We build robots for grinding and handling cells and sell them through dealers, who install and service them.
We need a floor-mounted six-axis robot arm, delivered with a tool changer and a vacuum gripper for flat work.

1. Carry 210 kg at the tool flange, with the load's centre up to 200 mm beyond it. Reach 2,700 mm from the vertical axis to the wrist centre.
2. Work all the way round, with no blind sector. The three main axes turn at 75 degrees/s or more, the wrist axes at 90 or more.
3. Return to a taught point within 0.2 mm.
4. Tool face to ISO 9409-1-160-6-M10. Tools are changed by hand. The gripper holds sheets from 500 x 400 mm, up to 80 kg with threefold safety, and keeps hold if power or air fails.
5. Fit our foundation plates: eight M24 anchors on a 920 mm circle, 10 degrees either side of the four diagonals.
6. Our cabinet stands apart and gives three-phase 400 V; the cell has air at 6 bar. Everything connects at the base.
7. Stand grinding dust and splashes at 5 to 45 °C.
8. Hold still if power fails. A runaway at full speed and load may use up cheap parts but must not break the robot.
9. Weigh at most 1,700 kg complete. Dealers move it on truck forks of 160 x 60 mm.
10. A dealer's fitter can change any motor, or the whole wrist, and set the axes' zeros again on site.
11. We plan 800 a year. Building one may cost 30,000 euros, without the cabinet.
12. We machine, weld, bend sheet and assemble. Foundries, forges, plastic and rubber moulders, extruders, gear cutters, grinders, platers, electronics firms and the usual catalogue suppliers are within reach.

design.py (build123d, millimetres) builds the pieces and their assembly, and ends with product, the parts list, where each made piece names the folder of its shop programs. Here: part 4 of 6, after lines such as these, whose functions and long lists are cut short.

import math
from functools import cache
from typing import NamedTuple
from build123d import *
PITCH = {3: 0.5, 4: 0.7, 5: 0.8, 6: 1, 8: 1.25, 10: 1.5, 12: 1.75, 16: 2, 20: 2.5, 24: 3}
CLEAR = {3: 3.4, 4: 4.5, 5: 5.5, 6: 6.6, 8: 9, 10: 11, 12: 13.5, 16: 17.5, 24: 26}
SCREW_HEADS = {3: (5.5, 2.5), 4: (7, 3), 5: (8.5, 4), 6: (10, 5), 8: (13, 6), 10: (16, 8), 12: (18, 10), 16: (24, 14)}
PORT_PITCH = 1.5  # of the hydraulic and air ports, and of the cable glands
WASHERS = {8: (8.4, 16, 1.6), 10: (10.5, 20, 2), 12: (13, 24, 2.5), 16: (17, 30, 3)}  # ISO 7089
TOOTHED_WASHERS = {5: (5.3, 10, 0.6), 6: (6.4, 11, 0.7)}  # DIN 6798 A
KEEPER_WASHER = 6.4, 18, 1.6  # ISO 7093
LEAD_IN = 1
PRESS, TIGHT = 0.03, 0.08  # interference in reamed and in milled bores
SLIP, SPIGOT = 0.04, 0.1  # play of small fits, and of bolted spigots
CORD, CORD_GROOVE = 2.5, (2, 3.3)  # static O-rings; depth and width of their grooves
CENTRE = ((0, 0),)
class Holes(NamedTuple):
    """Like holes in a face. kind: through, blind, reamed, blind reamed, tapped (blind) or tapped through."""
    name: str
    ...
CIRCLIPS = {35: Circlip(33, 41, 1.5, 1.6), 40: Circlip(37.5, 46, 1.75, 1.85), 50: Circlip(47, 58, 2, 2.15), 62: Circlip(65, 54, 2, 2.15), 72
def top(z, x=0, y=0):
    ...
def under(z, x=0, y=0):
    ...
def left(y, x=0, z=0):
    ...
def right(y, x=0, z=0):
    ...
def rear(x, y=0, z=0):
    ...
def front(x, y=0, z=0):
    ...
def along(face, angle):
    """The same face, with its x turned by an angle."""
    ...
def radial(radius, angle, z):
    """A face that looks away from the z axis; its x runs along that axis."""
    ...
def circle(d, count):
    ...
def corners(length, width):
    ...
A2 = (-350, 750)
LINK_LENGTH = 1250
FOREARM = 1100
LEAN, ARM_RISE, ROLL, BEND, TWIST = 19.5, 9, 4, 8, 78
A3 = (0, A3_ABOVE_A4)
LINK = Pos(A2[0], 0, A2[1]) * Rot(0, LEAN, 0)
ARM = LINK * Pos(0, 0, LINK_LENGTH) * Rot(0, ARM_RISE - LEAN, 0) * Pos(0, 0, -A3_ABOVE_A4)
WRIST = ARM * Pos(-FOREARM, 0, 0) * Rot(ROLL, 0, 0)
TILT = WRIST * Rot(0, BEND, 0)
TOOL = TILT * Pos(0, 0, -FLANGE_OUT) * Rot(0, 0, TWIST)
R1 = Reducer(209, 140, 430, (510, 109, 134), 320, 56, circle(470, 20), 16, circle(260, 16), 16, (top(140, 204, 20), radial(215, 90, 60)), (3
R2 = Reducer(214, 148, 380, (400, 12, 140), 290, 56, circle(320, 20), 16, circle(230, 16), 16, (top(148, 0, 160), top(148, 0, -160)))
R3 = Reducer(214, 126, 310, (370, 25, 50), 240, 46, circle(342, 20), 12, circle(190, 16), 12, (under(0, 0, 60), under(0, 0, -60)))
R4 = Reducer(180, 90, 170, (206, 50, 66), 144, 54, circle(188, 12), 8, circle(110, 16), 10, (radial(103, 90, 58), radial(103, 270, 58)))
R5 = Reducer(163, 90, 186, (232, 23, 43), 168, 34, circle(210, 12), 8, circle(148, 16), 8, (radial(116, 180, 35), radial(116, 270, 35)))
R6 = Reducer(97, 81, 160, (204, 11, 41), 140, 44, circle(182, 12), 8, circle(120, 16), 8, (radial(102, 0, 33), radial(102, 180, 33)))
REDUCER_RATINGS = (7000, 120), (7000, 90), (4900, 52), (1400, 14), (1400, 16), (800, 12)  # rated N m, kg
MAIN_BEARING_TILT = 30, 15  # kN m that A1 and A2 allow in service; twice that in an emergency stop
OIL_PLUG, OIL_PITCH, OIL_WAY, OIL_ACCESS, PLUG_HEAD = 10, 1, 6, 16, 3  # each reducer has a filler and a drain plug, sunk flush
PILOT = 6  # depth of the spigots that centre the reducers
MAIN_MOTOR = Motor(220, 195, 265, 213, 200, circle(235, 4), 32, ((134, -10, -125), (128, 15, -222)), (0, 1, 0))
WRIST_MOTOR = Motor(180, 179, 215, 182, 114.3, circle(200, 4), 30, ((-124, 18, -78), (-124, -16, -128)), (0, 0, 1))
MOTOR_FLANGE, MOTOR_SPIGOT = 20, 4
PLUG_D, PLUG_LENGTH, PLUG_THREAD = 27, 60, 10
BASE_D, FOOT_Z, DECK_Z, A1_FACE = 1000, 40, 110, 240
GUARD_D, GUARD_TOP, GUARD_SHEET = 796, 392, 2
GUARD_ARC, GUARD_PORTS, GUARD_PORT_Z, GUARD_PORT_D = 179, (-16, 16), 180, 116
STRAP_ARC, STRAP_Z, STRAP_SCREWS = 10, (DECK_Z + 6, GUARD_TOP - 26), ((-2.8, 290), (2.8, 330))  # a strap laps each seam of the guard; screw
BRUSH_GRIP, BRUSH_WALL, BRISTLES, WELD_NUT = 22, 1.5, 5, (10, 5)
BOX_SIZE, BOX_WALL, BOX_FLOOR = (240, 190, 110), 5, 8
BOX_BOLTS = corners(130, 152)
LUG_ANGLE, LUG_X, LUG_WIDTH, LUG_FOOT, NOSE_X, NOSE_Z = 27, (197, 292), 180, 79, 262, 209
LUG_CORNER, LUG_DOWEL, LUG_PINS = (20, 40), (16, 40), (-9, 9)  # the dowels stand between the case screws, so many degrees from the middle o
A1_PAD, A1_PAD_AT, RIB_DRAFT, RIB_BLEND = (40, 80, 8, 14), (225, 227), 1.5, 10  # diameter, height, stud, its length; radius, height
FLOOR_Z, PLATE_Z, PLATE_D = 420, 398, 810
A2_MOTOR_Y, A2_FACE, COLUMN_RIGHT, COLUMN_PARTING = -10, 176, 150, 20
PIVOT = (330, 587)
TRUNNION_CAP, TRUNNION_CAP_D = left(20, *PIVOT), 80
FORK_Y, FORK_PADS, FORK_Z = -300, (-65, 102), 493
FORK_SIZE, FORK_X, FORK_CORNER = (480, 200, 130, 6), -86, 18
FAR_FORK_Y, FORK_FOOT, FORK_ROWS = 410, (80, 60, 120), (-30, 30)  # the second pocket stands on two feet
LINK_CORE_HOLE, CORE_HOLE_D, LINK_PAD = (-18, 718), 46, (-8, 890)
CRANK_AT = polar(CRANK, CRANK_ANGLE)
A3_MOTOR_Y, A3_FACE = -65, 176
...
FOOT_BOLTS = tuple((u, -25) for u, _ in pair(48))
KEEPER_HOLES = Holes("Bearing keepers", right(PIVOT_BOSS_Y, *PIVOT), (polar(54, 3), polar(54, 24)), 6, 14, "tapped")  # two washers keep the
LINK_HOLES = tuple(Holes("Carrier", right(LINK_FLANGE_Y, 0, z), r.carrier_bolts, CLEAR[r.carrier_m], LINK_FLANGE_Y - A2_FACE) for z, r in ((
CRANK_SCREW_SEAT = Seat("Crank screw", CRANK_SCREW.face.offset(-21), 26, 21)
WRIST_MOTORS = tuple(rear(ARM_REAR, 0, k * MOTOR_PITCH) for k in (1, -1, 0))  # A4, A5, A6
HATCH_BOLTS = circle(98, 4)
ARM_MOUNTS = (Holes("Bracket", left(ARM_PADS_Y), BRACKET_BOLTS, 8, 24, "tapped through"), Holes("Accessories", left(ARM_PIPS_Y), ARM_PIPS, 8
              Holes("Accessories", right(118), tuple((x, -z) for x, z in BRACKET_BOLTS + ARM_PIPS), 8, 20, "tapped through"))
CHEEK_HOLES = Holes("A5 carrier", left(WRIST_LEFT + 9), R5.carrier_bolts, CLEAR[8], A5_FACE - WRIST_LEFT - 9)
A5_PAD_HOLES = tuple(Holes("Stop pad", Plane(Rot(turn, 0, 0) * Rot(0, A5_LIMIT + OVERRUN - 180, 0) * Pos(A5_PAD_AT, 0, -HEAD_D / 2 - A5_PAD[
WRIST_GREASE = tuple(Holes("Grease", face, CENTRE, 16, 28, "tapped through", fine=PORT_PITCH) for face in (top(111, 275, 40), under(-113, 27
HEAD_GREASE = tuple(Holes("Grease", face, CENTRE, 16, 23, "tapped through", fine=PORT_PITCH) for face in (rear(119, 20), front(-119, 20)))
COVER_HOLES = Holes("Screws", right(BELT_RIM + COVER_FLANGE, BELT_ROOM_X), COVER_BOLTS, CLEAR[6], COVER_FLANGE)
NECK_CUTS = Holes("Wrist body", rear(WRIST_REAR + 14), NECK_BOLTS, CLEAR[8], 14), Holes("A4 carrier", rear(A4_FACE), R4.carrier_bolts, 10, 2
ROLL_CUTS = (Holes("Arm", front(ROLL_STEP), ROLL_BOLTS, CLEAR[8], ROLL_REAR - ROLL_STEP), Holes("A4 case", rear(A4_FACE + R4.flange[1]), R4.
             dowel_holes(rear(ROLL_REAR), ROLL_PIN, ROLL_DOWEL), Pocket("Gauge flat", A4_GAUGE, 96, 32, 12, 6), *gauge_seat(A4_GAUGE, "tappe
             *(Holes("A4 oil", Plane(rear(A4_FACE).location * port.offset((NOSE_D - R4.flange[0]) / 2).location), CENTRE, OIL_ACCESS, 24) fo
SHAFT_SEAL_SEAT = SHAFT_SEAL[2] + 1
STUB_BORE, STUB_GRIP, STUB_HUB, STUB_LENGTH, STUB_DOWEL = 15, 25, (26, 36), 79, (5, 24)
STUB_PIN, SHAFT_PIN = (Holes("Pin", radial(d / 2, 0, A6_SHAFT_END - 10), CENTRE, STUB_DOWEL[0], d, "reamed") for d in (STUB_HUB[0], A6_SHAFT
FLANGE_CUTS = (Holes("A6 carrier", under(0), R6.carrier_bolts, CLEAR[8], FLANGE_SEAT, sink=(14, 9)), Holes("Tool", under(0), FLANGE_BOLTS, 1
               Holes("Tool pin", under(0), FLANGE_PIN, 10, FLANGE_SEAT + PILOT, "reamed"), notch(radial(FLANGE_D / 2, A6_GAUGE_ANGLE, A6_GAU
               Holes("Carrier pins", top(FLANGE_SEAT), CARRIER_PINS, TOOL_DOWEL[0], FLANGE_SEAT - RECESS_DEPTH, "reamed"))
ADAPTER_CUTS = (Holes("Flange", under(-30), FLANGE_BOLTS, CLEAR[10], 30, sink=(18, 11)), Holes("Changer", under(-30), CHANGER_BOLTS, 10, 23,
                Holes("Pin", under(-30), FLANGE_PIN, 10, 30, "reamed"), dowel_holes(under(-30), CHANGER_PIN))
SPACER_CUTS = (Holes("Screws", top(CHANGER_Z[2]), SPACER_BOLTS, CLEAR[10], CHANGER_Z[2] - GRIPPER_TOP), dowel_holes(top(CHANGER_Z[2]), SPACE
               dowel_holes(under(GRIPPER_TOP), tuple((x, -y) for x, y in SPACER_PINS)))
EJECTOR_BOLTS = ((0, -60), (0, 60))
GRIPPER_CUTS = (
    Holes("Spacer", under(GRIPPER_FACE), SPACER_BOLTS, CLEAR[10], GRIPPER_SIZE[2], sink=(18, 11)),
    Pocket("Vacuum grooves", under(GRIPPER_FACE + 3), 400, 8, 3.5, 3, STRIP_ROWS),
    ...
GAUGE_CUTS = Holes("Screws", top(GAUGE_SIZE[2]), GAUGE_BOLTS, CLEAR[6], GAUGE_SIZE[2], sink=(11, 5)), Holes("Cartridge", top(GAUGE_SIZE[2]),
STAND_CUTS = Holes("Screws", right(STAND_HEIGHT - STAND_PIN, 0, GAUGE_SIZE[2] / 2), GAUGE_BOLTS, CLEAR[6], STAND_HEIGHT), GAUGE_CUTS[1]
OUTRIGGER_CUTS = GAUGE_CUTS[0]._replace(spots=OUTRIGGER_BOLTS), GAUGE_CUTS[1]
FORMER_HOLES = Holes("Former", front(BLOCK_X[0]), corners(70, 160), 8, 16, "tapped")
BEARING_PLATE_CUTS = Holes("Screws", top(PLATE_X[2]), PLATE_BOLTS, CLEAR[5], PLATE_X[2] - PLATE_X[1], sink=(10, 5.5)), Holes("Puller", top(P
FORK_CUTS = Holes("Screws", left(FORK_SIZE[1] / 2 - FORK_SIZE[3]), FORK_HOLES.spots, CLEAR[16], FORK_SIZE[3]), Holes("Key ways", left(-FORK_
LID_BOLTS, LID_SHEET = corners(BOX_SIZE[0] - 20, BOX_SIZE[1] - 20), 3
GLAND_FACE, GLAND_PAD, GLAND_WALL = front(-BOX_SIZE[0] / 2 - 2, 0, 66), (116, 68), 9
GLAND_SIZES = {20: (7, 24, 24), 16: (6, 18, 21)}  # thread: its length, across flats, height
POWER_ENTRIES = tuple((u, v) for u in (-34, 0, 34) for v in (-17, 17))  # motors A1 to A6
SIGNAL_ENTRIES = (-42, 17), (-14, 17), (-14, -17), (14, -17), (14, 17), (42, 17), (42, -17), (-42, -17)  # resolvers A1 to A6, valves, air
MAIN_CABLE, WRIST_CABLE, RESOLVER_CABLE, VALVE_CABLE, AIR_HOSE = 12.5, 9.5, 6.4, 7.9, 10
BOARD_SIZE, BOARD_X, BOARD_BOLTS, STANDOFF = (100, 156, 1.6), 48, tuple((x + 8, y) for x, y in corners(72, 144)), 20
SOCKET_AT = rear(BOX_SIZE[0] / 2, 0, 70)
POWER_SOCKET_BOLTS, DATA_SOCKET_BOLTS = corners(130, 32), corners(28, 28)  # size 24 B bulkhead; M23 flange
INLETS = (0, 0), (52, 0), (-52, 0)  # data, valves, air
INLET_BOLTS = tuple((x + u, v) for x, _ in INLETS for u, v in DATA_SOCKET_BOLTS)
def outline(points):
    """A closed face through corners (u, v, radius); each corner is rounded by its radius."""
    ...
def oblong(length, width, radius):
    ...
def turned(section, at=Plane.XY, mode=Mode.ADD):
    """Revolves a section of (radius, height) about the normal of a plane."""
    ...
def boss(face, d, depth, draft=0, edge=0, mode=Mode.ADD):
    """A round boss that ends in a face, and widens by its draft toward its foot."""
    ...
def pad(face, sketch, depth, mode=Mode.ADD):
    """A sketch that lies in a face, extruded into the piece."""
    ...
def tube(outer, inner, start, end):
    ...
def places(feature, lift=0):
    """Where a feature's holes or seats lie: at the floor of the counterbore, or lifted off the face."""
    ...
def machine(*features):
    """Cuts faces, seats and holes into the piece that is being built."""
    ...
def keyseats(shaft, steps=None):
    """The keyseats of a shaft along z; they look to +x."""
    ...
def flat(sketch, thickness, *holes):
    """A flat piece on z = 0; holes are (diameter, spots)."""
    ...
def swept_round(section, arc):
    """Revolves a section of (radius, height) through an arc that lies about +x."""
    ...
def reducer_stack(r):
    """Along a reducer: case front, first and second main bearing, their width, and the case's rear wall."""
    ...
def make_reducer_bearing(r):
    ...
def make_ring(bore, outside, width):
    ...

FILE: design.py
def make_diamond_pin(d, length):
    """Pressed in by its lower half, so that it cannot turn. The upper half bears on two lands, and leaves play along x, toward the pilot or dowel that locates."""
    with BuildPart() as pin:
        add(make_ring(0, d + PRESS, length))
        with BuildSketch(top(length)):
            Circle(d)
            with BuildSketch(mode=Mode.SUBTRACT):
                Circle((d - SLIP) / 2)
                add(outline(((0.35 * d, 0), (0, 0.7 * d), (-0.35 * d, 0), (0, -0.7 * d))), mode=Mode.INTERSECT)
        extrude(amount=-length / 2 - LEAD_IN, mode=Mode.SUBTRACT)
    return pin.part


def make_lip_seal(bore, outside, width):
    """Its back lies on z = 0."""
    r, rim, s = bore / 2, outside / 2, 1 if width > 5 else 0.5
    with BuildPart() as seal:
        turned(((r + s, 0), (rim, 0), (rim, width), (rim - 1.5 * s, width), (rim - 1.5 * s, 2 * s), (r + 2.5 * s, 2 * s), (r + 2 * s, width - s), (r - s / 2, width - s), (r - s / 2, width - 3 * s)))
    return seal.part


def make_shaft_seal(bore, outside, width):
    """Its rubber skin is larger than its seat, and its lip looks to -z."""
    return Rot(180, 0, 0) * make_lip_seal(bore, outside + 0.3, width)


def make_cup_seal(bore, outside, width):
    with BuildPart() as seal:
        turned(tube(outside, bore, 0, width))
        turned(tube(outside - 3, bore + 3, width - 5, width), mode=Mode.SUBTRACT)
    return seal.part


def make_o_ring(bore, cord):
    with BuildPart() as ring:
        Torus((bore + cord) / 2, cord / 2)
    return ring.part


def make_stop_pad(d, thickness, stud, length):
    with BuildPart() as stop:
        boss(top(thickness), d, thickness, edge=1.5)
        boss(top(0), stud, length)
    return stop.part


def make_crash_buffer(d, height, stud, length, wall=3):
    """A tube between two caps; a rolled bead starts the first fold."""
    with BuildPart() as buffer:
        add(make_stop_pad(d, height, stud, length))
        boss(top(height - 6), d - 2 * wall, height - 12, mode=Mode.SUBTRACT)
        boss(top(height), 6, 6, mode=Mode.SUBTRACT)
        with Locations((0, 0, height - 18)):
            Torus(d / 2 + 3, 4, mode=Mode.SUBTRACT)
    return buffer.part


def make_key(width, height):
    return flat(oblong(KEY_LENGTH, width, width / 2 - 0.1), height)


def make_circlip(bore, outside, thickness, gap):
    with BuildPart() as clip:
        with BuildSketch():
            Circle(outside / 2)
            Circle(bore / 2, mode=Mode.SUBTRACT)
            Rectangle(outside, gap, align=(Align.MIN, Align.CENTER), mode=Mode.SUBTRACT)
        extrude(amount=thickness)
    return clip.part


def circlip(d):
    clip = CIRCLIPS[d]
    return make_circlip(*sorted((clip.groove, clip.rim)), clip.thickness, 5 if clip.groove < d else 18)


def o_ring(groove):
    return Pos(0, 0, sum(groove[1:]) / 2) * make_o_ring(groove[0], CORD)


def hexagon(across):
    return outline(circle(across / math.cos(math.pi / 6), 6))


@cache
def make_screw(d, length):
    head, key = SCREW_HEADS[d]
    with BuildPart() as screw:
        turned(((0, -length), (d / 2 - 0.5, -length), (d / 2, 0.5 - length), (d / 2, 0), (head / 2, 0), (head / 2, d * 0.9), (head / 2 - d * 0.1, d), (0, d)))
        pad(top(d), hexagon(key), d * 0.55, Mode.SUBTRACT)
    return screw.part


def make_nut():
    return flat(hexagon(18), 10.8, (12, CENTRE))


def make_tie_rod():
    with BuildPart() as rod:
        boss(top(0), 12, TIE_LENGTH)
    return rod.part


def make_screw_plug(d, length=12):
    with BuildPart() as plug:
        boss(top(PLUG_HEAD), d + 5, PLUG_HEAD, edge=1)
        boss(top(0), d, length)
        pad(top(PLUG_HEAD), hexagon(d / 2), 7, Mode.SUBTRACT)
    return plug.part


def make_gauge_cap():
    with BuildPart() as cap:
        boss(top(PLUG_HEAD), 20, PLUG_HEAD, edge=1)
        boss(top(0), PROBE_THREAD, 5)
        pad(top(PLUG_HEAD), outline(corners(22, 2)), 1.5, Mode.SUBTRACT)
    return cap.part


def make_set_screw(d, length):
    with BuildPart() as screw:
        turned(((0, 0), (d / 2, 0), (d / 2, 0.6 - length), (d / 2 - 0.6, -length), (0, -length)))
        pad(top(0), hexagon(d / 2), 3.5, Mode.SUBTRACT)
    return screw.part


def port_unit(thread_d, length, across, d, height):
    """A stud, a hexagon and a round body."""
    with BuildPart() as unit:
        boss(top(0), thread_d, length)
        pad(top(6), hexagon(across), 6)
        boss(top(height), d, height - 6, edge=1.5)
    return unit.part


def make_breather():
    return port_unit(OIL_PLUG, 7, 13, 11, 12)


def make_filling_valve():
    return port_unit(12, 11, 17, 19, 38)


def make_pressure_gauge():
    return port_unit(12, 11, 17, 50, 34)


def make_supply_nipple():
    span = VALVE_SUPPLY.origin.X - REGULATOR_OUTLET.origin.X
    with BuildPart() as nipple:
        boss(top(span + 8), 12, span + 16)
        boss(top(span), 14, span)
        for z in (8, span):
            pad(top(z), hexagon(17), 8)
        boss(top(span + 8), 8, span + 16, mode=Mode.SUBTRACT)
    return nipple.part


def make_standoff():
    with BuildPart() as standoff:
        pad(top(STANDOFF), hexagon(5.5), STANDOFF)
        boss(top(0), 3, 6)
        boss(top(STANDOFF), 3, 8, mode=Mode.SUBTRACT)
    return standoff.part


def make_accumulator():
    with BuildPart() as vessel:
        turned(((5, -20), (10, -20), (10, 0), (18, 0), (18, 26), (54, 26, 35), (54, 200, 42), (10, 200), (10, 218), (0, 218), (0, 194), (48, 194, 36), (48, 32, 29), (5, 32)))
    return vessel.part


def make_hose_clamp(bore, height):
    """The hose runs along x, at a height above the face. Foot, cap and rubber liner are one solid"""
    with BuildPart() as clamp:
        pad(rear(12), outline(((-42, 0), (42, 0), (42, height + CLAMP_CAP, 3), (-42, height + CLAMP_CAP, 3))), 24)
        boss(rear(12, 0, height), bore, 24, mode=Mode.SUBTRACT)
        machine(Holes("Screws", top(height + CLAMP_CAP), CLAMP_BOLTS, CLEAR[8], height + CLAMP_CAP))
    return clamp.part


def make_gland(d, cable):
    """Body, cap nut, sealing insert and contact spring are one solid, closed on the cable"""
    length, across, height = GLAND_SIZES[d]
    with BuildPart() as gland:
        add(port_unit(d, length, across, across - 1, height))
        pad(top(height - 4), hexagon(across), 8)
        boss(top(height), cable, height + length, mode=Mode.SUBTRACT)
    return gland.part


def make_brush_strip():
    inside, outside, back = GUARD_D / 2, GUARD_D / 2 + GUARD_SHEET, GUARD_TOP + BRUSH_WALL
    side = (0, GUARD_TOP), (0, GUARD_TOP - BRUSH_GRIP), (BRUSH_WALL, GUARD_TOP - BRUSH_GRIP), (BRUSH_WALL, back), (-0.25, back), (-0.25, GUARD_TOP + BRISTLES)
    with BuildPart() as strip:
        swept_round([(r + way * u, z) for r, way in ((outside, 1), (inside, -1)) for u, z in side[::way]], GUARD_ARC)
    return strip.part


def make_core_plug():
    r = CORE_HOLE_D / 2
    with BuildPart() as plug:
        turned(((r - 2, -2), (r + 0.3, -2), (r + 0.3, -11), (r - 1, -14), (0, -14), (0, -11), (r - 2, -11)))
    return plug.part


def make_power_socket():
    with BuildPart() as socket:
        add(flat(oblong(142, 44, 5), 4, (CLEAR[4], POWER_SOCKET_BOLTS)))
        pad(top(30), oblong(118, 42, 5), 26)
        pad(top(30), oblong(110, 34, 3), 16, Mode.SUBTRACT)
        pad(top(0), oblong(108, 32, 10), 16)
    return socket.part


def make_data_socket():
    with BuildPart() as socket:
        add(flat(oblong(37, 37, 4), 4, (CLEAR[4], DATA_SOCKET_BOLTS)))
        boss(top(24), 23, 36)
        boss(top(24), 19, 12, mode=Mode.SUBTRACT)
    return socket.part


def make_air_inlet():
    with BuildPart() as union:
        add(flat(oblong(37, 37, 4), 4, (CLEAR[4], DATA_SOCKET_BOLTS)))
        boss(top(24), 20, 36)
        boss(top(24), 8, 36, mode=Mode.SUBTRACT)
    return union.part


def make_changer_master():
    height = CHANGER_Z[0] - CHANGER_Z[1]
    with BuildPart() as master:
        turned(((0, CHANGER_Z[0]), (CHANGER_D / 2 + 6, CHANGER_Z[0]), (CHANGER_D / 2 + 6, CHANGER_Z[0] - 40, 2), (CHANGER_D / 2, CHANGER_Z[0] - 40), (CHANGER_D / 2, CHANGER_Z[1], 2), (35, CHANGER_Z[1]), (33, CHANGER_Z[1] - 30), (0, CHANGER_Z[1] - 30)))
        for way, depth in ((-1, 50), (1, height - 4)):  # air and signal modules
            pad(top(CHANGER_Z[0] - 4, 0, way * MODULE_Y), oblong(*MODULE_SIZE, 4), depth)
        boss(MASTER_SOCKET, 16, 14)
        pad(TIE_BRIDGE, oblong(18, 8, 2), 10)
        pad(TIE_BRIDGE.offset(-2.5), oblong(7, 12, 1), 3, Mode.SUBTRACT)
        boss(top(CHANGER_Z[0] + PILOT), CHANGER_PILOT - SPIGOT, PILOT, edge=1)
        machine(Holes("Screws", under(CHANGER_Z[1]), CHANGER_BOLTS, CLEAR[10], height, sink=(18, 30)), Holes("Inlet", CHANGER_INLET, CENTRE, 12, 12),
                dowel_holes(top(CHANGER_Z[0]), tuple((x, -y) for x, y in CHANGER_PIN)),
                *(Holes("Spanner", radial(CHANGER_D / 2, 30 * k + 15, CHANGER_Z[1] + 6), CENTRE, 7, 6) for k in range(12)))
    return master.part


def make_changer_tool():
    with BuildPart() as plate:
        turned(((35.1, CHANGER_Z[1]), (CHANGER_D / 2, CHANGER_Z[1], 2), (CHANGER_D / 2, CHANGER_Z[2], 2), (35.1, CHANGER_Z[2])))
        pad(CHANGER_PORT, oblong(44, 30, 4), 10)
        pad(top(CHANGER_Z[1], 0, MODULE_Y), oblong(*MODULE_SIZE, 4), 38)
        for socket in TOOL_SOCKETS:
            boss(socket, 12, 12)
        boss(under(CHANGER_Z[2] - PILOT), SPACER_BORE - SPIGOT, PILOT, edge=1)
        machine(Holes("Screws", under(CHANGER_Z[2]), SPACER_BOLTS, 10, 20), Holes("Port", CHANGER_PORT, CENTRE, 12, 12), dowel_holes(under(CHANGER_Z[2]), SPACER_CUTS[2].spots[:1]))
    return plate.part


def make_ejector():
    length, width, height = EJECTOR_SIZE
    with BuildPart() as ejector:
        add(flat(oblong(length, width, 4), height, (CLEAR[6], EJECTOR_BOLTS)))
        for _, y in STRIP_ROWS:
            boss(under(0, 0, y), 6, 6, mode=Mode.SUBTRACT)
        machine(Holes("Ports", top(height), (*EJECTOR_PORTS, VACUUM_TAP), 12, 15))
    return ejector.part


def make_release_valve():
    with BuildPart() as valve:
        add(port_unit(12, 8, 19, 26, VALVE_UNIT_HEIGHT))
        pad(top(32), oblong(30, 30, 3), 24)
        boss(front(-37, 0, 20), 16, 23, edge=2)  # inlet filter
        boss(top(20), 8, 28, mode=Mode.SUBTRACT)
    return valve.part


def make_vacuum_switch():
    with BuildPart() as switch:
        add(port_unit(12, 8, 19, 12, SWITCH_HEIGHT))
        pad(top(SWITCH_HEIGHT - 8), oblong(30, 30, 3), SWITCH_HEIGHT - 16)
        boss(top(6), 3, 14, mode=Mode.SUBTRACT)
    return switch.part


def make_lead_end():
    """The moulded end of the coiled lead: its hose goes on into the fitting, and its cores leave at the side."""
    d, length = LEAD_END
    with BuildPart() as end:
        boss(top(length), d, length, edge=2)
        boss(top(0), 8 + PRESS, 16)
        boss(LEAD_OUTLET, 9, 8, edge=1)
        boss(top(length), 6, length + 16, mode=Mode.SUBTRACT)
    return end.part


def make_fitting():
    with BuildPart() as fitting:
        pad(top(8), hexagon(22), 8)
        turned(((4, -8), (6, -8), (6, 8), (11, 8), (11, FITTING_LENGTH - 4), (12, FITTING_LENGTH - 4), (12, FITTING_LENGTH), (4, FITTING_LENGTH)))
        boss(top(8), 8, 8, mode=Mode.SUBTRACT)
    return fitting.part


def make_valve_terminal():
    with BuildPart() as terminal:
        add(flat(Pos(60, -50) * oblong(244, 90, 4), 10, (CLEAR[6], VALVE_BOLTS)))
        with BuildSketch(top(10, 60, -50)):
            with GridLocations(32, 1, 6, 1):
                Rectangle(30, 84)
        extrude(amount=VALVE_HEIGHT - 10)
        for socket in (VALVE_SOCKET, TOOL_IO_SOCKET):
            boss(socket, 16, 15)
        machine(Holes("Ports", top(VALVE_HEIGHT), VALVE_PORTS, 12, 12), Holes("Supply", VALVE_SUPPLY, CENTRE, 12, 12))
    return terminal.part


def make_regulator():
    x, y = REGULATOR_AT
    with BuildPart() as regulator:
        add(flat(Pos(x, y) * oblong(50, 100, 4), 10, (CLEAR[6], REGULATOR_BOLTS)))
        pad(top(REGULATOR_HEIGHT, x, y), oblong(50, 50, 6), REGULATOR_HEIGHT - 10)
        boss(left(y - 32, x, 52), 58, 14, edge=3)  # gauge
        machine(*(Holes("Port", face, CENTRE, 12, 12) for face in (top(REGULATOR_HEIGHT, x, y), REGULATOR_OUTLET)))
    return regulator.part

def make_air_coupling():
    with BuildPart() as coupling:
        add(flat(oblong(64, 40, 4), GUIDE_SIZE[2], (CLEAR[6], COUPLING_BOLTS)))
        boss(top(GUIDE_SIZE[2] + 22), 26, 22, edge=6)  # shut-off knob
        machine(*(Holes("Port", face, CENTRE, 12, 12) for face in COUPLING_PORTS))
    return coupling.part


# ---- Where the copies sit
AXIAL = WRIST * rear(0).location
ACROSS = [WRIST * right(0, x).location for x, _ in CARTRIDGES]  # on A5, cross shaft 6, cross shaft 5
PINION = TILT * under(0).location * Rot(0, 0, BEND)
REDUCERS = R1, R2, R3, R4, R5, R6
REDUCER_AT = (Pos(0, 0, A1_FACE), left(A2_FACE, *A2).location, ARM * left(A3_FACE, *A3).location, ARM * rear(A4_FACE - FOREARM).location, TILT * right(A5_FACE).location, TILT * Pos(0, 0, A6_FACE))
CARRIER_AT = (REDUCER_AT[0], LINK * left(A2_FACE).location, LINK * left(A3_FACE, 0, LINK_LENGTH).location, AXIAL * Pos(0, 0, A4_FACE), ACROSS[0] * Pos(0, 0, A5_FACE), TOOL * Pos(0, 0, FLANGE_SEAT))
MOTOR_AT = A1_MOTOR.location * Rot(180, 0, 0), A2_MOTOR.location * Rot(180, 0, 0), ARM * A3_MOTOR.location * Rot(180, 0, 0), *(ARM * face.location * Rot(180, 0, 0) for face in WRIST_MOTORS)
MOTORS = (MAIN_MOTOR,) * 3 + (WRIST_MOTOR,) * 3
PLUG_AT = [at * Plane(mouth, z_dir=m.out).location for at, m in zip(MOTOR_AT, MOTORS) for mouth in m.sockets]
BOX_AT = [Pos(x, y, DECK_Z) for x, y in BOXES]
INLET_AT = [BOX_AT[1] * SOCKET_AT.location * Pos(*spot) for spot in INLETS]
BOARD_AT = BOX_AT[1] * Pos(BOARD_X, 0, BOX_FLOOR + STANDOFF)
CYLINDER = BALANCER * rear(0).location
TRUNNION = right(0, *PIVOT).location
FORK_AT = [Pos(0, FORK_Y - FORK_SIZE[1] / 2, FORK_Z), Pos(0, FAR_FORK_Y + FORK_SIZE[1] / 2, FORK_Z) * Rot(180, 0, 0)]
FOOT_AT = [Pos(x, FAR_FORK_Y, FLOOR_Z) for x in FORK_PADS]
LUG_AT = Rot(0, 0, LUG_ANGLE)
PLATE_AT = ARM * VALVE_PLATE.offset(VALVE_PLATE_SIZE[2]).location
BRACKET_AT = ARM * left(BRACKET_Y - BRACKET_SHEET).location
EJECTOR_AT = [TOOL * Pos(x, y, GRIPPER_TOP) * Rot(0, 0, turn) for (x, y), turn in zip(EJECTORS, (0, 180))]
RELEASE_AT, SWITCH_AT = (at * Pos(*VACUUM_TAP, EJECTOR_SIZE[2]) for at in EJECTOR_AT)
GAUGE_AT = [frame * face.location for frame, face in zip((Pos(), LINK, LINK, WRIST * Rot(-ROLL, 0, 0), WRIST, TILT), (A1_GAUGE, A2_GAUGE, A3_GAUGE, A4_GAUGE, A5_GAUGE, A6_GAUGE))]
FLAT_GAUGE_AT, OUTRIGGER_AT = [GAUGE_AT[k] for k in (1, 3, 4)], [GAUGE_AT[k] for k in (0, 5)]
OIL_PLUG_AT = [(carrier if r is R3 else case) * port.offset(-PLUG_HEAD).location for r, case, carrier in zip(REDUCERS, REDUCER_AT, CARRIER_AT) for port in r.oil_ports]
GREASE_PLUG_AT = [frame * port.face.location for frame, ports in ((WRIST, WRIST_GREASE), (TILT, HEAD_GREASE)) for port in ports]
A1_PAD_PLACES, A5_PAD_PLACES = [hole.face.location for hole in A1_PAD_HOLES], [WRIST * hole.face.location for hole in A5_PAD_HOLES]
HATCH_PLACES = [ARM * face.location for face in HATCHES]
THREAD_PLUG_AT = [ARM * at for holes in ARM_MOUNTS[1:] for at in places(holes, -THREAD_PLUG_SUNK)]
TRUNNION_BEARING_AT = [TRUNNION * Pos(0, 0, TRUNNION_FLOOR + k * TRUNNION_BEARING[2]) for k in range(2)]
EYE_BEARING_AT = LINK * right(EYE_Y[0], *CRANK_AT).location
NEEDLE_AT = [AXIAL * Pos(0, 0, A5_TUBE.start + SHAFT_SEAL_SEAT), AXIAL * Pos(0, 0, A5_TUBE.end - NEEDLE_DEPTH), ACROSS[0] * Pos(0, 0, A6_SPINDLE.end - NEEDLE_BEARING[2])]
COIL_CLAMP_AT = PLATE_AT * Pos(*COIL_CLAMP)
BOND_PLACE, RING_LUG = BOX_AT[0] * Pos(*BOND_AT[0], BOX_FLOOR), 1
A2_BUFFER_AT, A3_BUFFER_AT = [hole.face.location for hole in A2_BUFFER_HOLES], [ARM * hole.face.location for hole in A3_BUFFER_HOLES]
MAIN_CLAMP_AT = [DECK_CLAMP.location, TURN_CLAMP.location]
ARM_CLAMP_AT = [FLOOR_CLAMP.location, *(ARM * face.location for face in (TOP_CLAMP, *SIDE_CLAMPS))]
LINK_CLAMP_AT = [LINK * face.location for face in LINK_CLAMPS]
EJECTOR_PORT_AT = [at * Pos(x, y, EJECTOR_SIZE[2]) for at in EJECTOR_AT for x, y in EJECTOR_PORTS]  # as the air flows; the last is plugged
FITTING_AT = ([PLATE_AT * Pos(x, y, VALVE_HEIGHT) for x, y in VALVE_PORTS] + [PLATE_AT * Pos(*REGULATOR_AT, REGULATOR_HEIGHT)]
              + [BRACKET_AT * Pos(*COUPLING_AT) * face.location for face in COUPLING_PORTS] + EJECTOR_PORT_AT[:3] + [TOOL * face.location for face in (CHANGER_PORT, CHANGER_INLET)])
LEAD_END_AT = [FITTING_AT[k] * Pos(0, 0, FITTING_LENGTH) for k in (1, 10)]
KEY_AT = [at * seat.floor.location for at, shaft, steps in ((AXIAL, A5_TUBE, None), (AXIAL, A6_SHAFT, None), (ACROSS[0], A5_SHAFT, None), (ACROSS[0], A6_SPINDLE, A6_SPINDLE_STEPS),
                                                            (ACROSS[1], A6_SPINDLE, A6_CROSS_STEPS), (ACROSS[2], A5_SPINDLE, A5_SPINDLE_STEPS), (PINION, PINION_SHAFT, PINION_SHAFT_STEPS)) for seat in keyseats(shaft, steps)]
B6006_AT = [at * Pos(0, 0, z) for at in ACROSS for z in (CARTRIDGE_Y[0], SPINDLE_COLLAR[1])] + [AXIAL * Pos(0, 0, NECK_FRONT)]
B6202_AT, B6207_AT, B61908_AT = AXIAL * Pos(0, 0, NOSE_BEARING_X), PINION * Pos(0, 0, PINION_BEARING[0]), AXIAL * Pos(0, 0, FOREARM + A5_BEARING_X[0])
STUB_PIN_AT = AXIAL * STUB_PIN.face.offset(-(STUB_HUB[0] + STUB_DOWEL[1]) / 2).location
B61910_AT, B61914_AT = AXIAL * Pos(0, 0, FOREARM + A4_BEARING_X), ACROSS[0] * Pos(0, 0, TILT_RIGHT - B61914[2])
IDLER_AT = [ACROSS[0] * Pos(*spot, y) * Rot(0, 0, turn) for spot, y, turn in zip(IDLER_BOLTS, (INNER_BELT_Y, OUTER_BELT_Y), IDLER_SETTINGS)]
MOTOR_PULLEY_AT = [ARM * along(rear(x, 0, side * MOTOR_PITCH), ROLL).location for x, side in ARM_BELTS]
SET_SCREW_AT = [at * right(WRIST_MOTOR.shaft / 2 + SET_SCREW[1], 0, PULLEY_WIDTH / 2).location for at in MOTOR_PULLEY_AT]
ROLL_AT = ARM * Pos(-FOREARM, 0, 0)
BEARING_PLATE_AT, BEARING_KEEPER_AT = ARM * rear(0).location, ARM * rear(BULKHEAD_X).location
GUARD_AT, STRAP_AT = [Rot(0, 0, angle) for angle in (0, 180)], [Rot(0, 0, angle) for angle in (90, 270)]
GUARD_NUT_AT = [at * radial(GUARD_D / 2 - SLIP, *spot).location * Rot(180, 0, 0) for at in GUARD_AT for spot in GUARD_NUTS]
GLAND_AT = [box * GLAND_FACE.location * Pos(*spot) for box, entries in zip(BOX_AT, (POWER_ENTRIES, SIGNAL_ENTRIES)) for spot in entries]
GLANDS = {"Main gland": (20, MAIN_CABLE, GLAND_AT[:3]), "Wrist gland": (20, WRIST_CABLE, GLAND_AT[3:6]), "Resolver gland": (16, RESOLVER_CABLE, GLAND_AT[6:12]),
          "Valve gland": (16, VALVE_CABLE, GLAND_AT[12:13]), "Hose gland": (16, AIR_HOSE, GLAND_AT[13:])}  # thread, cable, places


def pattern(frames, spots, z=0):
    return [frame * Pos(u, v, z) for frame in (frames if isinstance(frames, (list, tuple)) else [frames]) for u, v in spots]


def heads(frame, holes, lift=0):
    return [frame * at for at in places(holes, lift)]


def case_heads(k, sunk=0):
    return pattern(REDUCER_AT[k] * under(REDUCERS[k].flange[1] + sunk).location, REDUCERS[k].case_bolts)


def motor_heads(numbers, lift=0):
    return [head for k in numbers for head in pattern(MOTOR_AT[k - 1] * Rot(180, 0, 0), MOTORS[k - 1].bolts, MOTOR_FLANGE + lift)]


def tool_pins(holes):
    """Half in their holes; the x of each points away from the tool's axis."""
    return [at * Rot(0, 0, math.degrees(math.atan2(v, u))) for at, (u, v) in zip(heads(TOOL, holes, -TOOL_DOWEL[1] / 2), holes.spots)]


TOOL_PIN_AT = [tool_pins(holes)[0] for holes in (FLANGE_CUTS[2], SPACER_CUTS[2])]
DIAMOND_PIN_AT = [tool_pins(holes)[-1] for holes in (ADAPTER_CUTS[3], *SPACER_CUTS[1:])]
LUG_PIN_AT = heads(LUG_AT, LUG_PIN_HOLES, -LUG_DOWEL[1] / 2)
SCREWS = {  # ISO 4762, class 12.9, with thread locker: thread, length, places
    "A1 carrier screw": (16, 50, places(A1_CARRIER_HOLES)),
    "A1 case screw": (16, 50, case_heads(0)[:-3]),
    "Lug screw": (16, 130, heads(LUG_AT, LUG_HOLES)),
    "A2 case screw": (16, 60, places(A2_CASE_HOLES)),
    "A2 carrier screw": (16, 60, heads(LINK, LINK_HOLES[0], WASHERS[16][2])),
    "A3 carrier screw": (12, 55, heads(LINK, LINK_HOLES[1], WASHERS[12][2])),
    "A3 case screw": (12, 45, case_heads(2)),
    "Motor screw": (12, 40, motor_heads((1, 2, 3))),
    "Wrist motor screw": (10, 40, motor_heads((4, 5, 6), WASHERS[10][2])),
    "Roll housing screw": (8, 60, heads(ROLL_AT, ROLL_CUTS[0], WASHERS[8][2])),
    "A4 case screw": (8, 35, pattern(REDUCER_AT[3], R4.case_bolts, R4.flange[2])),
    "A4 carrier screw": (10, 110, pattern(CARRIER_AT[3], R4.carrier_bolts, R4.length)),
    "Neck screw": (8, 30, heads(WRIST, NECK_CUTS[0], WASHERS[8][2])),
    "A5 carrier screw": (8, 45, heads(WRIST, CHEEK_HOLES, WASHERS[8][2])),
    "A5 case screw": (8, 35, case_heads(4)),
    "A6 case screw": (8, 35, case_heads(5, 9)),
    "Flange screw": (8, 30, heads(TOOL, FLANGE_CUTS[0])),
    "Bearing plate screw": (5, 16, heads(BEARING_PLATE_AT, BEARING_PLATE_CUTS[0])),
    "Bearing keeper screw": (4, 10, pattern(BEARING_KEEPER_AT, BEARING_KEEPER_BOLTS, BEARING_KEEPER[2])),
    "Cartridge screw": (6, 16, pattern(ACROSS, CARTRIDGE_BOLTS, CARTRIDGE_Y[1])),
    "Wrist cover screw": (6, 20, heads(WRIST, COVER_HOLES)),
    "Hatch screw": (5, 12, pattern(HATCH_PLACES, HATCH_BOLTS, 5)),
    "Gauge screw": (6, 16, [*(at for frame in FLAT_GAUGE_AT for at in heads(frame, GAUGE_CUTS[0])), *(at for frame in OUTRIGGER_AT for at in heads(frame, OUTRIGGER_CUTS[0]))]),
    "Gauge stand screw": (6, 40, heads(GAUGE_AT[2], STAND_CUTS[0])),
    "Crank screw": (12, 45, heads(LINK, CRANK_SCREW_SEAT, WASHERS[12][2])),
    "Short idler screw": (8, 50, pattern(IDLER_AT[0], CENTRE, PULLEY_WIDTH)),
    "Long idler screw": (8, 80, pattern(IDLER_AT[1], CENTRE, PULLEY_WIDTH)),
    "Earth screw": (8, 16, places(EARTH_HOLE, WASHERS[8][2])),
    "Bond screw": (6, 20, [BOND_PLACE * Pos(0, 0, TOOTHED_WASHERS[6][2] + RING_LUG)]),
    "Guard screw": (6, 10, [face.offset(GUARD_SHEET).location for face in GUARD_SCREWS]),
    "Strap screw": (6, 10, [at * radial(GUARD_D / 2 + 2 * GUARD_SHEET, *spot).location for at in STRAP_AT for spot in STRAP_SCREWS]),
    "Box screw": (6, 16, pattern(BOX_AT, BOX_BOLTS, BOX_FLOOR)),
    "Lid screw": (5, 12, pattern(BOX_AT, LID_BOLTS, BOX_SIZE[2] + LID_SHEET + TOOTHED_WASHERS[5][2])),
    "Socket screw": (4, 12, pattern(BOX_AT[0] * SOCKET_AT.location, POWER_SOCKET_BOLTS, 4) + pattern(BOX_AT[1] * SOCKET_AT.location, INLET_BOLTS, 4)),
    "Board screw": (3, 8, pattern(BOARD_AT, BOARD_BOLTS, BOARD_SIZE[2])),
    "Rear cover screw": (6, 12, places(BACK_HOLES, LID_SHEET)),
    "Fork pocket screw": (16, 30, [at for frame in FORK_AT for at in heads(frame, FORK_CUTS[0])]),
    "Fork foot screw": (16, 140, pattern(FOOT_AT, FOOT_BOLTS, FORK_FOOT[2])),
    "Retainer screw": (12, 25, [left(TRUNNION_FLOOR - FORMER_SHEET, *PIVOT).location]),
    "Keeper screw": (6, 12, places(KEEPER_HOLES, KEEPER_WASHER[2])),
    "Former screw": (8, 20, heads(BALANCER, FORMER_HOLES, FORMER_SHEET)),
    "Stay screw": (6, 16, pattern(BALANCER * front(BLOCK_X[0]).location, STAYS, FORMER_SHEET)),
    "Hood screw": (8, 20, pattern(CYLINDER, STAYS, HOOD_END + END_SHEET)),
    "Clamp screw": (8, 70, pattern([*MAIN_CLAMP_AT, WELL_CLAMP.location, *ARM_CLAMP_AT], CLAMP_BOLTS, LOW_CLAMP + CLAMP_CAP)),
    "Coil clamp screw": (8, 65, pattern(COIL_CLAMP_AT, CLAMP_BOLTS, LOW_CLAMP + CLAMP_CAP)),
    "Link clamp screw": (8, 120, pattern(LINK_CLAMP_AT, CLAMP_BOLTS, HIGH_CLAMP + CLAMP_CAP)),
    "Valve plate screw": (8, 20, pattern(PLATE_AT, VALVE_POSTS)),
    "Valve screw": (6, 16, pattern(PLATE_AT, VALVE_BOLTS + REGULATOR_BOLTS, 10)),
    "Bracket screw": (8, 80, pattern(BRACKET_AT, BRACKET_BOLTS)),
    "Guide screw": (6, 35, pattern(BRACKET_AT, BRACKET_THREADS, GUIDE_SIZE[2])),
    "Adapter screw": (10, 35, heads(TOOL, ADAPTER_CUTS[0])),
    "Changer screw": (10, 55, pattern(TOOL * under(CHANGER_Z[1] + 30).location, CHANGER_BOLTS)),
    "Ejector screw": (6, 30, pattern(EJECTOR_AT, EJECTOR_BOLTS, EJECTOR_SIZE[2])),
    "Gripper screw": (10, 150, heads(TOOL, GRIPPER_CUTS[0])),
}


def screws(name):
    d, length, spots = SCREWS[name]
    return [at * make_screw(d, length) for at in spots]


def each(spots, piece):
    return [at * piece for at in spots]


def glands(name):
    d, cable, spots = GLANDS[name]
    return each(spots, make_gland(d, cable))


def main_bearings(k):
    return each([REDUCER_AT[k] * Pos(0, 0, z) for z in reducer_stack(REDUCERS[k])[1:3]], make_reducer_bearing(REDUCERS[k]))


def output_seal(k):
    r = REDUCERS[k]
    return REDUCER_AT[k] * Pos(0, 0, reducer_stack(r)[0]) * make_lip_seal(r.bearings[0], r.bearings[0] + 12, 8)


# ---- Parts list
ORANGE, BLACK = "#e04a12 paint", "black paint"
IRON, CAST_ALLOY, ALLOY, SHEET, MILD, TOUGH, C45 = "ductile iron", "aluminium A356", "aluminium 6061-T6", "steel DC01", "mild steel S235", "alloy steel 42CrMo4", "steel C45"
S355, SHAFTING, STAINLESS = "structural steel S355", "hardened shaft steel", "stainless steel 303"
# The links of A356 come from the foundry heat treated to T6.
MADE = {
    "Base": (IRON, ORANGE), "Column": (IRON, ORANGE), "Link arm": (CAST_ALLOY, ORANGE), "Arm housing": (CAST_ALLOY, ORANGE), "Roll housing": (CAST_ALLOY, ORANGE), "Wrist neck": (ALLOY, ORANGE),
    "Wrist body": (CAST_ALLOY, ORANGE), "Wrist cover": (CAST_ALLOY, ORANGE), "Centring plug": (ALLOY, ORANGE), "Tilting housing": (CAST_ALLOY, ORANGE), "Tool flange": (TOUGH, "blackened steel"),
    "A4 tube": (TOUGH, "ground steel"), "A5 tube": (TOUGH, "ground steel"), "A6 shaft": (SHAFTING, "ground steel"), "A5 shaft": (SHAFTING, "ground steel"), "A6 spindle": (TOUGH, "ground steel"),
    "A5 spindle": (TOUGH, "ground steel"), "Pinion shaft": (TOUGH, "ground steel"), "Cartridge": (ALLOY, "aluminium"), "Bearing plate": (ALLOY, "aluminium"), "Hatch": (ALLOY, BLACK),
    "Gauge holder": (ALLOY, "aluminium"), "Gauge cartridge": (STAINLESS, "stainless steel"),
    "Cylinder block": (C45, BLACK), "Barrel": (S355, "blackened steel"), "Cylinder cap": (C45, "blackened steel"), "Piston rod": (TOUGH, "chrome"), "Piston": ("cast iron", "steel"),
    "Rod eye": (C45, "blackened steel"), "Crank pin": (TOUGH, "ground steel"), "A6 cross shaft": (TOUGH, "ground steel"), "Retainer": (MILD, "zinc steel"),
    "Hood former": (MILD, BLACK), "Hood stay": (MILD, BLACK), "Rod guard": (SHEET, BLACK), "Hood band": (SHEET, BLACK), "Upper shell": (SHEET, BLACK), "Lower shell": (SHEET, BLACK), "Hood panel": (SHEET, BLACK), "Hood end": (MILD, BLACK),
    "Rear guard": (SHEET, BLACK), "Front guard": (SHEET, BLACK), "Motor box": (CAST_ALLOY, BLACK), "Resolver box": (CAST_ALLOY, BLACK), "Box lid": ("aluminium 5052-H32", BLACK), "Resolver board": ("FR4", "green"),
    "Rear cover": (SHEET, "#5c666c paint"), "Rating plate": ("aluminium 5052-H32", "#70767e paint"), "Fork pocket": (S355, "#5c666c paint"),
    "Valve plate": (MILD, "#33363a paint"), "Hose bracket": (MILD, "#85848c paint"), "Hose guide": (ALLOY, "aluminium"), "Bracket post": (ALLOY, "aluminium"),
    "Tool adapter": (ALLOY, "aluminium"), "Gripper spacer": (ALLOY, "aluminium"), "Gripper plate": (ALLOY, "#4a4846 paint"), "Suction strip": ("foam", "#55553f rubber"),
    "Thrust sleeve": (C45, "steel"), "Short idler post": (ALLOY, "aluminium"), "Long idler post": (ALLOY, "aluminium"),
    "Drag ring": (S355, "zinc steel"), "Stop lug": (C45, "blackened steel"), "Fork foot": (MILD, "#5c666c paint"), "Throttle sheet": ("stainless steel 304", "stainless steel"),
    "Gauge stand": (ALLOY, "aluminium"), "Gauge outrigger": (ALLOY, "aluminium"), "Long gauge pin": (STAINLESS, "stainless steel"), "Short gauge pin": (STAINLESS, "stainless steel"),
    "Gauge spring": ("stainless steel 304", "stainless steel"), "Zeroing post": (C45, "blackened steel"), "Bearing keeper": (MILD, "zinc steel"), "Guard strap": (SHEET, BLACK), "Spline stub": (TOUGH, "ground steel"),
}


def copies(name, *numbers):
    """Copy names: all of a screw, the first so many, or first to last."""
    first, last = (1, len(SCREWS[name][2])) if not numbers else (1, *numbers)[-2:]
    return [f"{name}-{k}" for k in range(first, last + 1)]


def one(*names):
    return [f"{name}-1" for name in names]


def thread(face, spots, d, depth, male=False, pitch=None):
    return [{"male": male, "d": d, "pitch": pitch or PITCH[d], "from": face.from_local_coords((u, v, 0)), "to": face.from_local_coords((u, v, -depth))} for u, v in spots]


def air_ports(face, spots=CENTRE):
    return thread(face, spots, 12, 12, pitch=PORT_PITCH)


def bought(name, material, finish, grams=None, **more):
    return {"bought": name, "material": material, "finish": finish, **({"grams": grams} if grams else {}), **more}

def reducer_pieces(k, torque, kilograms):
    r, axis = REDUCERS[k], f"A{k + 1}"
    name = f"two-stage cycloidal reducer {r.body_d} mm, {r.ratio}:1, {torque} N m, sealed and oil filled, with main bearings"
    name += f" for {MAIN_BEARING_TILT[k]} kN m of tilt" if k < len(MAIN_BEARING_TILT) else ""
    ports = [t for port in r.oil_ports for t in thread(port.offset(-PLUG_HEAD), CENTRE, OIL_PLUG, 9, pitch=OIL_PITCH)]
    return {
        f"{axis} reducer case": bought(name, "steel", ORANGE, 420 * kilograms, threads=thread(top(r.length), r.case_bolts, r.case_m, 27) * (r is R2) + ports * (r is not R3)),
        f"{axis} reducer carrier": bought(name, "steel", "steel", 500 * kilograms, threads=thread(under(0), r.carrier_bolts, r.carrier_m, 2 * r.carrier_m + 2) * (r is not R4) + ports * (r is R3)),
        f"{axis} reducer input": bought(name, "steel", "ground steel", 28 * kilograms),
        f"{axis} main bearing": bought(name, "bearing steel", "ground steel", 25 * kilograms),
        f"{axis} output seal": bought(name, "rubber FKM", "black rubber", 2 * kilograms),
    }


def motor_pieces(m, name, stator, rotors, grams):
    sockets = [t for mouth in m.sockets for t in thread(Plane(mouth, z_dir=m.out), CENTRE, 23, PLUG_THREAD, True, 1)]
    return {stator: bought(name, "aluminium", BLACK, 0.75 * grams, threads=sockets), **{rotor: bought(name, "steel", "ground steel", 0.25 * grams) for rotor in rotors}}


def pulley(teeth, bore, grams, drive="keyway"):
    return bought(f"timing pulley HTD 8M, {teeth} teeth, 20 mm belt, bore {bore}, {drive}", "steel", "blackened steel", grams)


def belt(teeth, centres):
    length = BELT_PITCH * (teeth + math.ceil(2 * centres / BELT_PITCH))
    return bought(f"timing belt round-tooth 8 mm, 20 wide, endless, {length} long, {length // BELT_PITCH} teeth", "rubber", "black rubber", length / 10, flexible=True)


BOX_NAMES = "Motor box", "Resolver box"
CHANGER = "robot tool changer, 300 kg, locked by hand, with air pass-through and five signal contacts"
PIECES = {
    **{name: {"folder": name.lower().replace(" ", "_"), "material": material, "finish": finish} for name, (material, finish) in MADE.items()},
    **{name: {"bought": f"ISO4762 M{d}x{length}"} for name, (d, length, _) in SCREWS.items()},
    **{name: piece for k, rating in enumerate(REDUCER_RATINGS) for name, piece in reducer_pieces(k, *rating).items()},
    **motor_pieces(MAIN_MOTOR, "AC servomotor 220 square, 400 V 6 kW, 32 N m at standstill, 80 N m peak, resolver, 24 V brake, splined shaft", "Main motor", ["Main motor rotor"], 34000),
    **motor_pieces(WRIST_MOTOR, "AC servomotor 180 square, 400 V 2.9 kW, 11 N m at standstill, 28 N m peak, resolver, 24 V brake", "Wrist motor", ["Wrist motor rotor", "Hollow motor rotor"], 16000),
    **{f"Bearing {number} {ring} ring": bought(f"ball bearing {number}-2RS, {' x '.join(map(str, size))}", "bearing steel", "ground steel", grams / 2)
       for number, size, grams in ((6202, B6202, 44), (6006, B6006, 120), (6207, B6207, 290), (61908, B61908, 120), (61910, B61910, 140), (61914, B61914, 350)) for ring in ("inner", "outer")},
    **{f"Bearing {number} {ring} ring": bought(f"{kind}, sealed and greased, {' x '.join(map(str, size))}", "bearing steel", "ground steel", grams / 2)
       for number, kind, size, grams in ((5012, "double-row cylindrical roller bearing NNF 5012", TRUNNION_BEARING, 1200), (2210, "spherical roller bearing BS2-2210", EYE_BEARING, 700)) for ring in ("inner", "outer")},
    "Motor plug": bought("M23 cable plug", "zinc", "nickel", 110, threads=thread(top(0), CENTRE, 23, PLUG_THREAD, pitch=1)),
    "Mitre gear": bought("mitre bevel gear module 2.5, 24 teeth, case-hardened and ground, bore 30, keyway", "steel", "ground steel", 260),
    "Small bore mitre gear": bought("mitre bevel gear module 2.5, 24 teeth, case-hardened and ground, bore 16, keyway", "steel", "ground steel", 340),
    "Key": bought("parallel key DIN6885-3 A 8 x 5 x 22, steel C45", "steel", "steel", 6), "Small key": bought("parallel key DIN6885-1 A 5 x 5 x 22, steel C45", "steel", "steel", 4),
    "A6 wrist pulley": pulley(WRIST_TEETH, 30, 560), "A5 wrist pulley": pulley(WRIST_TEETH, 25, 620),
    "A4 tube pulley": pulley(ARM_TEETH, "40, ground hub 50", 800, "broached spline"), "A5 tube pulley": pulley(ARM_TEETH, "30, ground hub 40", 900, "broached spline"),
    "A6 plain pulley": pulley(WRIST_TEETH, "30, no flanges", 530), "A5 plain pulley": pulley(WRIST_TEETH, "16, no flanges", 600),
    "Motor pulley": {**pulley(ARM_TEETH, "30, no flanges", 740), "threads": thread(left(WRIST_MOTOR.shaft / 2, 0, PULLEY_WIDTH / 2), CENTRE, SET_SCREW[0], 22)},
    "Set screw": {"bought": "ISO4026 M{}x{}".format(*SET_SCREW)},
    "Belt tensioner": bought(f"eccentric belt tensioner HTD 8M, {IDLER_TEETH} teeth, on ball bearings", "steel", "blackened steel", 340),
    "Thrust bearing": bought("needle thrust bearing AXK 1629 with two washers, 16 x 29 x 4", "bearing steel", "ground steel", 12),  # its rear washer turns with the A5 tube
    "A2 washer": {"bought": "ISO7089 M16"}, "A3 washer": {"bought": "ISO7089 M12"}, "Earth washer": {"bought": "ISO7089 M8"},
    "Crank washer": {"bought": "ISO7089 M12"}, "Motor washer": {"bought": "ISO7089 M10"}, **{f"{name} washer": {"bought": "ISO7089 M8"} for name in ("Roll housing", "Neck", "A5")},
    "Lid washer": bought("toothed contact washer DIN 6798 A 5.3", "spring steel", "zinc steel", 0.3), "Bond washer": bought("toothed contact washer DIN 6798 A 6.4", "spring steel", "zinc steel", 0.4),
    "Trunnion washer": bought("support washer DIN 988 60 x 75 x 3", "spring steel", "steel", 37), "Keeper washer": bought("large washer ISO 7093 6.4 x 18 x 1.6", "steel", "zinc steel", 3),
    "Gauge clip": {"bought": "DIN6799 4"},
    "Gauge cap": bought("slotted screw cap M16x1.5 with O-ring", "brass", "nickel", 12, threads=thread(top(0), CENTRE, PROBE_THREAD, 5, True, PORT_PITCH)),
    "A6 wrist belt": belt(WRIST_TEETH, CROSS_6), "A5 wrist belt": belt(WRIST_TEETH, CROSS_5), "Arm belt": belt(ARM_TEETH, MOTOR_PITCH),
    "Needle bearing": bought("drawn cup needle roller bearing HK 1620-2RS, sealed and greased, 16 x 22 x 20", "bearing steel", "steel", 18),
    "Rod bush": bought("wrapped bush 40 x 44 x 30, PTFE lined", "bronze", "bronze", 60),
    "Neck seal": bought("rotary shaft seal 160 x 190 x 15, type A, FKM", "rubber FKM", "black rubber", 170),
    **{name: bought("rotary shaft seal {} x {} x {}, type A, FKM".format(*size), "rubber FKM", "black rubber", grams)
       for name, size, grams in (("Cartridge seal", CARTRIDGE_SEAL, 13), ("Head seal", HEAD_SEAL, 45), ("Tube seal", TUBE_SEAL, 17), ("Shaft seal", SHAFT_SEAL, 2))},
    **{f"{name} O-ring": bought(f"O-ring {bore} x {CORD}, NBR 70", "rubber NBR", "black rubber", round(bore / 50, 1)) for name, bore in (("Cartridge", 70), ("Neck", 155), ("A5", 180), ("A6", 155))},
    "Piston seal": bought("piston seal 63 x 53 x 8, 400 bar", "rubber NBR", "black rubber", 8),
    "Barrel seal": bought("O-ring 72 x 1.5, NBR 90", "rubber NBR", "black rubber", 1),
    "Land seal": bought("O-ring 26 x 2.5, NBR 90", "rubber NBR", "black rubber", 1),
    "Rod wiper": bought("metal-cased rod wiper 40 x 50 x 7", "rubber NBR", "black rubber", 12),
    "Trunnion cap": bought(f"rubber-covered end cap {TRUNNION_CAP_D} x 10", "rubber NBR", ORANGE, 50),
    "Cable clamp": bought(f"split cable clamp block {MOTOR_PAIR}", "PA6", "black plastic", 110),
    "Rod seal": bought("hydraulic rod seal {} x {} x {}, polyurethane u-cup, 400 bar".format(*ROD_SEAL), "TPU", "black rubber", 5),
    **{name: bought("steel crash buffer {} x {}, M{} x {}, folds at {} kN over {} mm, {} J, for one use".format(*stop.buffer, *stop.fold, math.prod(stop.fold)), "steel", "zinc steel", grams,
                    threads=thread(top(0), CENTRE, *stop.buffer[2:], True)) for name, stop, grams in (("A2 buffer", A2_STOP, 390), ("A3 buffer", A3_STOP, 250))},  # set with thread locker
    "A1 stop pad": bought("steel crash buffer {} x {}, M{} x {}, folds at 90 kN over 45 mm, for one use".format(*A1_PAD), "steel", "zinc steel", 300, threads=thread(top(0), CENTRE, *A1_PAD[2:], True)),
    "A5 stop pad": bought("polyurethane stud buffer {} x {}, M{} x {}, 95 Shore A, stud precoated with locking thread sealant".format(*A5_PAD), "TPU", "black plastic", 15, threads=thread(top(0), CENTRE, *A5_PAD[2:], True)),
    "Lug pin": bought("hardened dowel pin ISO 8734 {} x {}".format(*LUG_DOWEL), "hardened steel", "ground steel", 63),
    **{name: bought("hardened and ground diamond dowel pin {} x {}, with press-fit shank".format(*size), "hardened steel", "ground steel", grams)
       for name, size, grams in (("Lug diamond pin", LUG_DOWEL, 49), ("Wrist pin", ROLL_DOWEL, 3), ("Flange pin", TOOL_DOWEL, 11), ("Diamond pin", TOOL_DOWEL, 11))},
    "Oil plug": bought("screw plug DIN908 M10x1 with sealing ring", "steel", "zinc steel", 7, threads=thread(top(0), CENTRE, OIL_PLUG, 8, True, OIL_PITCH)),
    "Thread plug": bought("set screw ISO4026 M{}x{}, precoated with locking thread sealant".format(*THREAD_PLUG), "steel", "blackened steel", 2, threads=thread(top(0), CENTRE, *THREAD_PLUG, True)),
    "Screw plug": bought("screw plug DIN908 M16x1.5 with sealing ring", "steel", "zinc steel", 23, threads=thread(top(0), CENTRE, 16, 12, True, PORT_PITCH)),
    "Bursting plug": bought("bursting disc plug M16x1.5, 330 bar, reverse buckling, for pulsating pressure up to 90%, with sealing ring", "steel", "zinc steel", 23, threads=thread(top(0), CENTRE, 16, 12, True, PORT_PITCH)),
    "Breather": bought("sintered bronze breather filter M10x1", "bronze", "bronze", 10, threads=thread(top(0), CENTRE, OIL_PLUG, 7, True, OIL_PITCH)),
    "Filling valve": bought("hydraulic filling and bleeding coupling with check valve and cap, M12x1.5, 630 bar", "steel", "zinc steel", 75, threads=thread(top(0), CENTRE, 12, 11, True, PORT_PITCH)),
    "Pressure gauge": bought("pressure gauge 50 mm, 0 to 400 bar, glycerine filled, rear stud M12x1.5 with sealing ring", "stainless steel 304", "stainless steel", 140, threads=thread(top(0), CENTRE, 12, 11, True, PORT_PITCH)),
    **{name: bought(f"{'external circlip DIN 471' if CIRCLIPS[d].groove < d else 'internal circlip DIN 472'} {d} x {CIRCLIPS[d].thickness}", "spring steel", "blackened steel", grams, flexible=True)
       for name, d, grams in (("Circlip", 50, 10), ("A5 hub circlip", 40, 6), ("Plate circlip", 62, 11), ("Pinion circlip", 35, 4), ("Web circlip", 72, 20))},
    "Pinion shim": bought("shim ring DIN 988 {} x {} x {}, picked in steps of 0.1".format(*PINION_SHIM), "spring steel", "steel", 5),
    "Tie rod": {"bought": f"ROD M12x{TIE_LENGTH}"},
    "Tie rod nut": {"bought": "ISO4032 M12"},
    "Accumulator": bought("nitrogen bladder accumulator 1 l, 330 bar, with gas valve and sealed M20x1.5 stud", "steel", BLACK, 4200, threads=thread(top(0), CENTRE, 20, 20, True, PORT_PITCH)),
    **{name: bought(f"{'cable' if cable == AIR_HOSE else 'EMC cable'} gland M{d}x1.5, IP68, closed on {cable} mm", "brass", "nickel", 47 if d == 20 else 25, threads=thread(top(0), CENTRE, d, GLAND_SIZES[d][0], True, PORT_PITCH))
       for name, (d, cable, _) in GLANDS.items()},
    "Guard nut": bought("hexagon weld nut DIN 929 M6", "steel", BLACK, 3, threads=thread(under(0), CENTRE, 6, WELD_NUT[1])),
    "Brush strip": bought("clip-on strip brush for 2 mm sheet, 1,250 long", "PA6", "black plastic", 100, flexible=True),
    "Core plug": bought(f"ribbed closing plug {CORE_HOLE_D}", "TPU", "grey plastic", 8),
    "Power socket": bought("heavy-duty bulkhead connector size 24 B, six modules of 6 pins, 690 V 25 A", "aluminium", "grey paint", 420),
    "Data socket": bought("M23 flange socket, 12 pins", "zinc", "nickel", 60),
    "Standoff": bought("hexagon standoff M3 x 20, male-female", "brass", "nickel", 4, threads=thread(top(0), CENTRE, 3, 6, True) + thread(top(STANDOFF), CENTRE, 3, 8)),
    "Main hose clamp": bought(f"split hose clamp block {MAIN_HOSE}", "PA6", "black plastic", 90),
    "Arm hose clamp": bought(f"split hose clamp block {ARM_HOSE}", "aluminium", "aluminium", 200),
    "Motor hose clamp": bought(f"split hose clamp block {MOTOR_HOSE}", "aluminium", "aluminium", 200),
    "Link hose clamp": bought(f"split hose clamp block {ARM_HOSE}, raised", "PA6", "black plastic", 200),
    "Coil clamp": bought(f"split hose clamp block {COIL_HOSE}", "PA6", "black plastic", 120),
    "Valve terminal": bought("pneumatic valve terminal, six 5/2 solenoid valves 24 V 1 W, tool socket M12, through gallery for pilot air", "aluminium", "light grey plastic", 1500, threads=air_ports(top(VALVE_HEIGHT), VALVE_PORTS) + air_ports(VALVE_SUPPLY)),
    "Regulator": bought("air pressure regulator with gauge, 10 bar", "aluminium", "light grey plastic", 600, threads=air_ports(top(REGULATOR_HEIGHT), [REGULATOR_AT]) + air_ports(REGULATOR_OUTLET)),
    "Supply nipple": bought("swivel double nipple M12x1.5 x 80 with sealing rings", "brass", "nickel", 90,
                            threads=[t for face in (top(0), under(VALVE_SUPPLY.origin.X - REGULATOR_OUTLET.origin.X)) for t in thread(face, CENTRE, 12, 8, True, PORT_PITCH)]),
